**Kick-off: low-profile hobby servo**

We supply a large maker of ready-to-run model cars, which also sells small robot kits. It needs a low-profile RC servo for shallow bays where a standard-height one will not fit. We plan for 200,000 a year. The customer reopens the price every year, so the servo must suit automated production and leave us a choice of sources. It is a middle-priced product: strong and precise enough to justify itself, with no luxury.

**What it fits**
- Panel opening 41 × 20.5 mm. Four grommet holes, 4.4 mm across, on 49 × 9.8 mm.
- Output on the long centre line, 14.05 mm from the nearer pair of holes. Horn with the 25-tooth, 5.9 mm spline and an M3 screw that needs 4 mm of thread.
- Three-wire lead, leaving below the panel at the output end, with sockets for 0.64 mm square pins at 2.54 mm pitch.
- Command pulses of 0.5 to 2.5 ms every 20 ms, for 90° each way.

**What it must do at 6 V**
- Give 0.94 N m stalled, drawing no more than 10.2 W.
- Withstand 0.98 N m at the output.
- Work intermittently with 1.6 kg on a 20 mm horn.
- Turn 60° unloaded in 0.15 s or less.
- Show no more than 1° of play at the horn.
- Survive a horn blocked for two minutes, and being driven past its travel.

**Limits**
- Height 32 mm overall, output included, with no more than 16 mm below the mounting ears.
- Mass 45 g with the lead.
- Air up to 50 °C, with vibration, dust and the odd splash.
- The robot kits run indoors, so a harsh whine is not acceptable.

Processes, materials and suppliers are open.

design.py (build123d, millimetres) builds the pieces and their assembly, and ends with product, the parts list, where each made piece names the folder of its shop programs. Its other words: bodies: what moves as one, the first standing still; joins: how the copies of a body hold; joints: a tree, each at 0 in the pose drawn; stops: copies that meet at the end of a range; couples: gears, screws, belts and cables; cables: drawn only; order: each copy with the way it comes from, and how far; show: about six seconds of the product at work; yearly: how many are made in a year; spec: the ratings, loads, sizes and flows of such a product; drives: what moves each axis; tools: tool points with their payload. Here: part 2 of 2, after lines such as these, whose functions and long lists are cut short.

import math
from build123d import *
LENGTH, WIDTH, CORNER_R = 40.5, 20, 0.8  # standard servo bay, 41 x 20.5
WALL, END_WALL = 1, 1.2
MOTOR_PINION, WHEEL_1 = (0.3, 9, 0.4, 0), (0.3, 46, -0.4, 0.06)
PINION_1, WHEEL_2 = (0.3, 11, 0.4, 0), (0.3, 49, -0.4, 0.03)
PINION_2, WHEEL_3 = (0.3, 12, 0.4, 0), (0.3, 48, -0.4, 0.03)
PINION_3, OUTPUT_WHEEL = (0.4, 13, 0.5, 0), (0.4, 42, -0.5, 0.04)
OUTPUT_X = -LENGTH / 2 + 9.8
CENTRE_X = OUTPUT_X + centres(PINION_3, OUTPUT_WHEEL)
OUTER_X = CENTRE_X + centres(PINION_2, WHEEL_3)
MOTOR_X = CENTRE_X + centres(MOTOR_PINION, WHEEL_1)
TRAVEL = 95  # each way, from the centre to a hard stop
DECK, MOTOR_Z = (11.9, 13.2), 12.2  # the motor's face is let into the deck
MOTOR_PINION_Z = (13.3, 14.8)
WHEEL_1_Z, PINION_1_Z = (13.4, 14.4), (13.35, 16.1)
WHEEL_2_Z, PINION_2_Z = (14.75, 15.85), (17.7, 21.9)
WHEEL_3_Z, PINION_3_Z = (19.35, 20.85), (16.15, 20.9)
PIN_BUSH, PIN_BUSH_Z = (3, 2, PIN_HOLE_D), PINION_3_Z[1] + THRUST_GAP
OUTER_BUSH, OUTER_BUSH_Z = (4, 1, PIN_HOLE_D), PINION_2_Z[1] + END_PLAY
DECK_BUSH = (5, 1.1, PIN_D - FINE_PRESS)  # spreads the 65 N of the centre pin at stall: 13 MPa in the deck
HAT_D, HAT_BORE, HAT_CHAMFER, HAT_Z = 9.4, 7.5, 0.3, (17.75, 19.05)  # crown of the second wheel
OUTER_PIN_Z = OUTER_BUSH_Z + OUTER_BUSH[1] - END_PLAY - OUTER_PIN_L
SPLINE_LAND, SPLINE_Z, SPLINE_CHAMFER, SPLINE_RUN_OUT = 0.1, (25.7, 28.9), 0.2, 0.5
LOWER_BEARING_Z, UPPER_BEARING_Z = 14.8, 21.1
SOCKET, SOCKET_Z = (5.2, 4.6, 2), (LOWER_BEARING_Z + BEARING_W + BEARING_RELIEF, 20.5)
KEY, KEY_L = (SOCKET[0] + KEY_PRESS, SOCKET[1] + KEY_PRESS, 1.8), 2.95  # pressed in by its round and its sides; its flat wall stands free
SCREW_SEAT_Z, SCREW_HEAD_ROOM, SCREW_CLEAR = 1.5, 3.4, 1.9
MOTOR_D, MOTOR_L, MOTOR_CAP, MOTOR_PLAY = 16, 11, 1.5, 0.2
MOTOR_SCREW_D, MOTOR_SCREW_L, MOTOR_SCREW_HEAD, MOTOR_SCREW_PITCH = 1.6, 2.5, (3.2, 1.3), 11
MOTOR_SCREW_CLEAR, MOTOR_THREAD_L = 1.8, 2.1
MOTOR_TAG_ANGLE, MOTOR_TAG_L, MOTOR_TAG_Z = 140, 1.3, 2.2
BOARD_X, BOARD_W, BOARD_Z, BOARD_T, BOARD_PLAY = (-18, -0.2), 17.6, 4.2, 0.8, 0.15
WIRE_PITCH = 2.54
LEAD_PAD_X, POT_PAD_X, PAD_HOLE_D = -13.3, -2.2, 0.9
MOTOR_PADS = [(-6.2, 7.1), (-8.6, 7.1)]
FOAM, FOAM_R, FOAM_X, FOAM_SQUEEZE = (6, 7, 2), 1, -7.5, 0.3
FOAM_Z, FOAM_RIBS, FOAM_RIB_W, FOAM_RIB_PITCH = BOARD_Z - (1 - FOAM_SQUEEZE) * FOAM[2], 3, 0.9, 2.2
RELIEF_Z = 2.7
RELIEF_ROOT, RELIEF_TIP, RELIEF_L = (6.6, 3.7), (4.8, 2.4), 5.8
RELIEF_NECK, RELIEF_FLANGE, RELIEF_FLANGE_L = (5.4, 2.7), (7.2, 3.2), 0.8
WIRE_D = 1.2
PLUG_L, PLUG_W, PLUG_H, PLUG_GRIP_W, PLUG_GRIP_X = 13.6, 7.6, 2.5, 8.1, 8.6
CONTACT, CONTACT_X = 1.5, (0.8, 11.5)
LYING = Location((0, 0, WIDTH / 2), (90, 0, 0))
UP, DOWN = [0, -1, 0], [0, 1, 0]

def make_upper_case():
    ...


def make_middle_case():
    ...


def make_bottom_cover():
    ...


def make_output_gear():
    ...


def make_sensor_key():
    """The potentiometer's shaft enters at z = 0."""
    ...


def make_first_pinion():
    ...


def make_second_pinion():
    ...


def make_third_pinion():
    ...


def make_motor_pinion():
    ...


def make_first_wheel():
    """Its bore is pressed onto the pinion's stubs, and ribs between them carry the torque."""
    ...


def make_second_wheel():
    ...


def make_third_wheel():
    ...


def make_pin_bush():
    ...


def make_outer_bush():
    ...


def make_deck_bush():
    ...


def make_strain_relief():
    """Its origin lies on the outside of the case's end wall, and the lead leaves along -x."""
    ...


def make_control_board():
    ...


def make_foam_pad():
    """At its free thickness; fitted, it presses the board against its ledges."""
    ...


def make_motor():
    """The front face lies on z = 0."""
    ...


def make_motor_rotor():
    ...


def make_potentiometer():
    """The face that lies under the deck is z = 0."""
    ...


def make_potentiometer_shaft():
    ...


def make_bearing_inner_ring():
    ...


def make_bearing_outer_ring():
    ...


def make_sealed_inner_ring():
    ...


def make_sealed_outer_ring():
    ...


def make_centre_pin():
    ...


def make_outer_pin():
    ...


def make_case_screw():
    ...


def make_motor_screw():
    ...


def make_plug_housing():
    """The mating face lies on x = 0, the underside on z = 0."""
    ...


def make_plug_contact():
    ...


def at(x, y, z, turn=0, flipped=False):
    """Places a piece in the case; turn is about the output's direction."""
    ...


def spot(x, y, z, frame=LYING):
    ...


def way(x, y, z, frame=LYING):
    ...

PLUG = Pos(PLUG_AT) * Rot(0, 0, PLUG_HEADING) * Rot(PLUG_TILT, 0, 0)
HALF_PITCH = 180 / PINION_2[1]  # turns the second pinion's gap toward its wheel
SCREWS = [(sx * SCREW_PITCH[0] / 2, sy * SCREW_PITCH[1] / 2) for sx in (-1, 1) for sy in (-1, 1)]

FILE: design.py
if __name__ == "__main__":
    case_screw, motor_screw, contact = make_case_screw(), make_motor_screw(), make_plug_contact()
    assembly = Compound(children=[
        LYING * make_middle_case(),  # Middle case-1
        LYING * make_upper_case(),  # Upper case-1
        LYING * make_bottom_cover(),  # Bottom cover-1
        *[at(x, y, SCREW_SEAT_Z, flipped=True) * case_screw for x, y in SCREWS],  # Case screw
        at(MOTOR_X, 0, MOTOR_Z) * make_motor(),  # Motor-1
        at(MOTOR_X, 0, MOTOR_Z) * make_motor_rotor(),  # Motor rotor-1
        *[at(MOTOR_X, side * MOTOR_SCREW_PITCH / 2, DECK[1]) * motor_screw for side in (-1, 1)],  # Motor screw
        at(MOTOR_X, 0, MOTOR_PINION_Z[0]) * make_motor_pinion(),  # Motor pinion-1
        at(CENTRE_X, 0, MOTOR_Z) * make_centre_pin(),  # Centre pin-1
        at(OUTER_X, 0, OUTER_PIN_Z) * make_outer_pin(),  # Outer pin-1
        at(CENTRE_X, 0, MOTOR_Z + DECK_BUSH[1], flipped=True) * make_deck_bush(),  # Deck bush-1
        at(CENTRE_X, 0, PIN_BUSH_Z) * make_pin_bush(),  # Pin bush-1
        at(OUTER_X, 0, OUTER_BUSH_Z) * make_outer_bush(),  # Outer bush-1
        at(CENTRE_X, 0, WHEEL_1_Z[0]) * make_first_wheel(),  # First wheel-1
        at(CENTRE_X, 0, PINION_1_Z[1], flipped=True) * make_first_pinion(),  # First pinion-1
        at(OUTER_X, 0, WHEEL_2_Z[0]) * make_second_wheel(),  # Second wheel-1
        at(OUTER_X, 0, PINION_2_Z[1], HALF_PITCH, flipped=True) * make_second_pinion(),  # Second pinion-1
        at(CENTRE_X, 0, WHEEL_3_Z[0]) * make_third_wheel(),  # Third wheel-1
        at(CENTRE_X, 0, PINION_3_Z[0]) * make_third_pinion(),  # Third pinion-1
        at(OUTPUT_X, 0, 0) * make_output_gear(),  # Output gear-1
        at(OUTPUT_X, 0, SOCKET_Z[1] - KEY_L) * make_sensor_key(),  # Sensor key-1
        at(OUTPUT_X, 0, LOWER_BEARING_Z) * make_bearing_inner_ring(),  # Bearing inner ring-1
        at(OUTPUT_X, 0, LOWER_BEARING_Z) * make_bearing_outer_ring(),  # Bearing outer ring-1
        at(OUTPUT_X, 0, UPPER_BEARING_Z) * make_sealed_inner_ring(),  # Sealed inner ring-1
        at(OUTPUT_X, 0, UPPER_BEARING_Z) * make_sealed_outer_ring(),  # Sealed outer ring-1
        at(OUTPUT_X, 0, DECK[0]) * make_potentiometer(),  # Potentiometer-1
        at(OUTPUT_X, 0, DECK[0]) * make_potentiometer_shaft(),  # Potentiometer shaft-1
        at(0, 0, BOARD_Z) * make_control_board(),  # Control board-1
        at(FOAM_X, 0, FOAM_Z) * make_foam_pad(),  # Foam pad-1
        at(-LENGTH / 2, 0, RELIEF_Z) * make_strain_relief(),  # Strain relief-1
        PLUG * make_plug_housing(),  # Plug housing-1
        *[PLUG * Pos(CONTACT_X[0], k * WIRE_PITCH, PLUG_H / 2) * contact for k in (1, 0, -1)],  # Plug contact
    ])

LEAD_WAY = [
    (-30, -7.4, 10.5, -20), (-31.3, -11.5, 9.6, -8), (-31.6, -16.1, 8.5, 15), (-29.4, -22.5, 6.5, 28), (-23.8, -29.2, 4.7, 35),
    (-13.8, -37.5, 3.4, 38), (-4.5, -44.1, 3.2, 10), (7.7, -44.7, 3.2, -20), (19.1, -41, 3.2, 0), (26.3, -32.1, 3.2, 0),
    (30.2, -17.7, 3.2, 8), (30.6, -6.6, 3.2, 0), (28, 7.8, 3.2, -15), (22.2, 18.4, 3.2, -15), (16, 23.3, 3.2, -5),
    (1.8, 26.8, 3.2, 0), (-14.8, 28.2, 3.2, 0), (-27, 24, 3.2, 12), (-33.2, 19.8, 3.2, 25), (-38.8, 14.6, 3.6, 50),
]
# The motor's wires, by the side of their tag: pad, points on the way, and the way in which each comes to its pad
MOTOR_WIRES = {1: (MOTOR_PADS[0], [(-2.4, 7.2)], (-1, 0, 1)), -1: (MOTOR_PADS[1], [(-1.8, -3), (-2.7, 2), (-5.2, 5)], (-1, 0.7, 1))}


def lead_loop(below):
    """The way of the core that lies so far under the top one."""
    points = []
    for k, (x, y, z, lean) in enumerate(LEAD_WAY):
        behind, ahead = LEAD_WAY[max(k - 1, 0)], LEAD_WAY[min(k + 1, len(LEAD_WAY) - 1)]
        heading = math.degrees(math.atan2(ahead[1] - behind[1], ahead[0] - behind[0]))
        points.append(["frame", spot(0, 0, -below, Pos(x, y, z) * Rot(0, 0, heading) * Rot(lean, 0, 0))])
    return points


def lead_core(k, finish):
    """One core of the flat lead, from its pad to its contact; k is 1, 0 or -1 from the top down."""
    start = [
        ["frame", spot(LEAD_PAD_X, k * WIRE_PITCH, BOARD_Z - WIRE_D / 2)],
        ["frame", spot(-LENGTH / 2 + END_WALL + RELIEF_FLANGE_L, k * WIRE_D, RELIEF_Z), way(-1, 0, 0)],
        ["frame", spot(-LENGTH / 2 - RELIEF_L + WIRE_D / 2, k * WIRE_D, RELIEF_Z), way(-1, 0, 0)],
    ]
    plug = [["frame", spot(x, k * WIRE_PITCH, PLUG_H / 2, PLUG), way(-1, 0, 0, PLUG)] for x in (PLUG_L, CONTACT_X[1])]
    return {"d": WIRE_D, "finish": finish, "through": start + lead_loop((1 - k) * WIRE_D) + plug}


def motor_wire(side, finish):
    """From a tag of the motor, in a slack bow under the board, to its pad; both joints lie open while the cover is off."""
    angle, r = math.radians(MOTOR_TAG_ANGLE), MOTOR_D / 2 + MOTOR_TAG_L
    pad, bow, landing = MOTOR_WIRES[side]
    tag = ["frame", spot(MOTOR_X + r * math.cos(angle), side * r * math.sin(angle), MOTOR_TAG_Z), way(-1, 0.3, 0)]
    end = ["frame", spot(*pad, BOARD_Z - 0.3), way(*landing)]
    return {"d": 1, "finish": finish, "through": [tag, *[["frame", spot(x, y, MOTOR_TAG_Z - 0.3)] for x, y in bow], end]}


def hinge(name, x, z):
    return {"name": name, "type": "hinge", "on": "frame", "moves": name, "at": spot(x, 0, z), "axis": UP}


def mesh(follows, drive, small, large, between):
    return {"follows": follows, "drive": drive, "ratio": -large[1] / small[1], "between": between}


def put(copies, side, travel=20):
    return {"put": copies, "from": side, "travel": travel}


BLUE = "#2a92e6 plastic"
MOTOR_NAME = "brushed DC servo motor 16 x 11, neodymium magnet, 6 V, 22000 rpm, stall 4.5 mN m at 1.8 A"
POT_NAME = "servo potentiometer 5k linear, 220 deg, D shaft 3, board pins"
BEARING_NAME = "ball bearing MR106, 6 x 10 x 2.5"
SEALED_NAME = "ball bearing MR106-2RS, 6 x 10 x 3, rubber seals"
PLUG_NAME = "JR servo plug, 3 crimp sockets at 2.54, 3 A"

product = {
    "name": "Low-profile hobby servo",
    "yearly": 200000,
    "pieces": {
        "Upper case": {"folder": "upper_case", "material": "PA6-GF30", "finish": BLUE},
        "Middle case": {"folder": "middle_case", "material": "PA6-GF30", "finish": BLUE},
        "Bottom cover": {"folder": "bottom_cover", "material": "PA6-GF30", "finish": BLUE},
        "Output gear": {"folder": "output_gear", "material": "stainless steel 420", "finish": "polished stainless steel"},  # barrel-polished
        "Third wheel": {"folder": "third_wheel", "material": "case-hardening steel 16MnCr5", "finish": "steel"},
        "Third pinion": {"folder": "third_pinion", "material": "case-hardening steel 16MnCr5", "finish": "steel"},
        "Second wheel": {"folder": "second_wheel", "material": "brass C360", "finish": "brass"},
        "Second pinion": {"folder": "second_pinion", "material": "case-hardening steel 16MnCr5", "finish": "steel"},
        "First wheel": {"folder": "first_wheel", "material": "acetal (POM)", "finish": "white plastic"},
        "First pinion": {"folder": "first_pinion", "material": "case-hardening steel 16MnCr5", "finish": "steel"},
        "Motor pinion": {"folder": "motor_pinion", "material": "brass C360", "finish": "brass"},
        "Pin bush": {"folder": "pin_bush", "material": "brass C360", "finish": "brass"},
        "Outer bush": {"folder": "outer_bush", "material": "brass C360", "finish": "brass"},
        "Deck bush": {"folder": "deck_bush", "material": "brass C360", "finish": "brass"},
        "Sensor key": {"folder": "sensor_key", "material": "acetal (POM)", "finish": "white plastic"},
        "Strain relief": {"folder": "strain_relief", "material": "TPE", "finish": "black rubber"},
        "Control board": {"folder": "control_board", "material": "FR4", "finish": "green"},
        "Foam pad": {"folder": "foam_pad", "material": "foam", "finish": "dark grey foam"},
        "Motor": {"bought": MOTOR_NAME, "material": "steel", "finish": "zinc steel", "grams": 7.5,
                  "threads": [{"male": False, "d": MOTOR_SCREW_D, "pitch": 0.35, "from": [0, y, 0], "to": [0, y, -MOTOR_THREAD_L]} for y in (-MOTOR_SCREW_PITCH / 2, MOTOR_SCREW_PITCH / 2)]},
        "Motor rotor": {"bought": MOTOR_NAME, "material": "steel", "finish": "copper", "grams": 4},
        "Potentiometer": {"bought": POT_NAME, "material": "PBT", "finish": "black plastic", "grams": 1},
        "Potentiometer shaft": {"bought": POT_NAME, "material": "brass", "finish": "brass", "grams": 0.5},
        "Bearing inner ring": {"bought": BEARING_NAME, "material": "bearing steel 100Cr6", "finish": "steel", "grams": 0.18},
        "Bearing outer ring": {"bought": BEARING_NAME, "material": "bearing steel 100Cr6", "finish": "steel", "grams": 0.4},
        "Sealed inner ring": {"bought": SEALED_NAME, "material": "bearing steel 100Cr6", "finish": "steel", "grams": 0.22},
        "Sealed outer ring": {"bought": SEALED_NAME, "material": "bearing steel 100Cr6", "finish": "steel", "grams": 0.48},
        "Centre pin": {"bought": "hardened dowel pin 1.5 x 11, ground, 60 HRC", "material": "bearing steel 100Cr6", "finish": "steel"},
        "Outer pin": {"bought": "needle roller 1.5 x 6.8, hardened and ground, 60 HRC", "material": "bearing steel 100Cr6", "finish": "steel"},
        "Case screw": {"bought": "TAPPING 1.7x18"},
        "Motor screw": {"bought": "ISO7045 M1.6x2.5"},
        "Plug housing": {"bought": PLUG_NAME, "material": "PA6", "finish": "black plastic", "grams": 0.25},
        "Plug contact": {"bought": PLUG_NAME, "material": "phosphor bronze", "finish": "gold", "grams": 0.07},
    },
    "bodies": {
        "frame": ["Middle case-1"],
        "output": ["Output gear-1", "Sensor key-1", "Bearing outer ring-1", "Sealed inner ring-1", "Potentiometer shaft-1"],
        "third gear": ["Third wheel-1", "Third pinion-1"],
        "second gear": ["Second wheel-1", "Second pinion-1"],
        "first gear": ["First wheel-1", "First pinion-1"],
        "rotor": ["Motor rotor-1", "Motor pinion-1"],
    },
    "joins": [
        ["Motor pinion-1", "Motor rotor-1", "press"],
        ["First pinion-1", "First wheel-1", "press"],
        ["Second pinion-1", "Second wheel-1", "press"],
        ["Third pinion-1", "Third wheel-1", "press"],
        ["Sensor key-1", "Output gear-1", "press"],
        ["Potentiometer shaft-1", "Sensor key-1", "press"],
        ["Bearing outer ring-1", "Output gear-1", "press"],
        ["Sealed outer ring-1", "Upper case-1", "press"],
        ["Pin bush-1", "Upper case-1", "press"],
        ["Outer bush-1", "Upper case-1", "press"],
        ["Deck bush-1", "Middle case-1", "press"],
        ["Centre pin-1", "Deck bush-1", "press"],
        ["Outer pin-1", "Middle case-1", "press"],
        ["Potentiometer-1", "Middle case-1", "press"],
        ["Potentiometer-1", "Control board-1", "solder"],
        ["Foam pad-1", "Bottom cover-1", "glue"],  # self-adhesive
    ],
    "joints": [
        {**hinge("output", OUTPUT_X, UPPER_BEARING_Z), "range": [-TRAVEL, TRAVEL]},
        hinge("third gear", CENTRE_X, WHEEL_3_Z[0]),
        hinge("second gear", OUTER_X, HAT_Z[1]),
        hinge("first gear", CENTRE_X, WHEEL_1_Z[1]),
        hinge("rotor", MOTOR_X, MOTOR_Z),
    ],
    "stops": [{"joint": "output", "at": end, "between": ["Output gear-1", "Upper case-1"]} for end in (-TRAVEL, TRAVEL)],
    "couples": [
        mesh("third gear", "output", PINION_3, OUTPUT_WHEEL, ["Third pinion-1", "Output gear-1"]),
        mesh("second gear", "third gear", PINION_2, WHEEL_3, ["Second pinion-1", "Third wheel-1"]),
        mesh("first gear", "second gear", PINION_1, WHEEL_2, ["First pinion-1", "Second wheel-1"]),
        mesh("rotor", "first gear", MOTOR_PINION, WHEEL_1, ["Motor pinion-1", "First wheel-1"]),
    ],
    # Behind lead, bridge and shunt (0.2 ohm) the motor stalls at 1.7 A: 4.25 mN m x 294 x 0.81 = 1.01 N m, or 0.96 at an efficiency of 0.77 in stiff grease.
    # Its lasting 0.6 A (1.2 W of heat) give 1.5 mN m: 0.36 N m, or 0.34 in stiff grease.
    # Unloaded it turns at 21900 rpm: 445 deg/s at the output, 0.13 s for 60 deg.
    "drives": [{"joint": "output", "by": ["Motor-1", "Motor rotor-1"], "rated": 0.32, "peak": 0.94, "speed": 445, "brake": False}],
    "tools": [{"on": "Output gear-1", "at": spot(OUTPUT_X, 0, SPLINE_Z[1]), "payload_kg": 1.6}],
    # Rails: 4.8 to 6 V, 1.7 A at most, from the receiver by the red and brown cores (3 A) to J1, with the reservoir C1 and the clamp D1;
    #        3.3 V, 10 mA, from the regulator U2, for the controller U1 and the potentiometer.
    # Signal: pulses of 0.5 to 2.5 ms every 20 ms, for 90 deg each way, by the orange core to J1 and U1.
    # Motor: bridge Q1 to Q4 (5 A), each gate driven by itself, by two wires from J2. It is pulsed at 25 kHz, freewheels, and brakes before it reverses.
    #        U1 reads the shunt R2, keeps the current under 1.7 A, and after 2 s over 0.6 A holds it there.
    # Potentiometer: its three pins stand in the board at RV1, the wiper on U1's converter. The tester stores its centre in U1.
    # U1 closes the position loop; its firmware is left out
    # It has no holding brake, fan or stop button: the receiver stops it by cutting the supply.
    # The lead comes with its strain relief threaded on; it and the motor's wires are soldered to the board at the bench.
    "cables": [
        lead_core(1, "#6b4a42 plastic"), lead_core(0, "#d0223a plastic"), lead_core(-1, "#e87a28 plastic"),
        motor_wire(1, "red plastic"), motor_wire(-1, "black plastic"),
    ],
    "order": [
        {"put": ["Middle case-1"]},
        {"group": "motor", "steps": [{"put": ["Motor-1", "Motor rotor-1"]}, put(["Motor pinion-1"], UP)]},
        put(["@motor"], DOWN),
        put(["Potentiometer-1", "Potentiometer shaft-1"], DOWN),
        # Gear side up: the tight seats hold motor and potentiometer, whose flat is in view and is turned to +y; the gears drop on one by one
        put(["Motor screw-1", "Motor screw-2"], UP),
        {"group": "pin", "steps": [{"put": ["Deck bush-1"]}, put(["Centre pin-1"], UP)]},
        put(["@pin"], UP),
        put(["Outer pin-1"], UP),
        {"group": "gear 1", "steps": [{"put": ["First wheel-1"]}, put(["First pinion-1"], UP)]},
        put(["@gear 1"], UP),
        {"group": "gear 2", "steps": [{"put": ["Second wheel-1"]}, put(["Second pinion-1"], UP)]},
        put(["@gear 2"], UP),
        {"group": "shaft", "steps": [{"put": ["Output gear-1"]}, put(["Sensor key-1"], DOWN), put(["Bearing inner ring-1", "Bearing outer ring-1"], DOWN)]},
        put(["@shaft"], UP),
        {"group": "gear 3", "steps": [{"put": ["Third wheel-1"]}, put(["Third pinion-1"], DOWN)]},
        put(["@gear 3"], UP),
        {"group": "top", "steps": [
            {"put": ["Upper case-1"]},
            put(["Pin bush-1", "Outer bush-1"], DOWN),
            put(["Sealed inner ring-1", "Sealed outer ring-1"], DOWN),
        ]},
        put(["@top"], UP, 25),
        # Bottom side up: the crush ribs hold the upper case; the board lies on its ledges, and pins and tags are soldered from the open side
        put(["Control board-1"], DOWN),
        put(["Strain relief-1"], DOWN),
        {"group": "bottom", "steps": [{"put": ["Bottom cover-1"]}, put(["Foam pad-1"], UP)]},
        put(["@bottom"], DOWN),
        put([f"Case screw-{n}" for n in (1, 2, 3, 4)], DOWN),
        put(["Plug housing-1", "Plug contact-1", "Plug contact-2", "Plug contact-3"], [0, 0, 1]),
    ],
    "show": [
        {"move": {"output": 90}, "seconds": 1.2},
        {"move": {"output": -90}, "seconds": 2},
        {"move": {"output": 45}, "seconds": 1.2},
        {"move": {"output": -20}, "seconds": 0.8},
        {"move": {"output": 0}, "seconds": 0.8},
    ],
    "spec": {
        "grams": 40,
        "volts": 6,
        "watts": 10.2,  # stalled
        "mates": [["Output gear-1", "M3"]],
        "loads": [{"joint": "output", "newton_metres": 0.98}],
    },
}
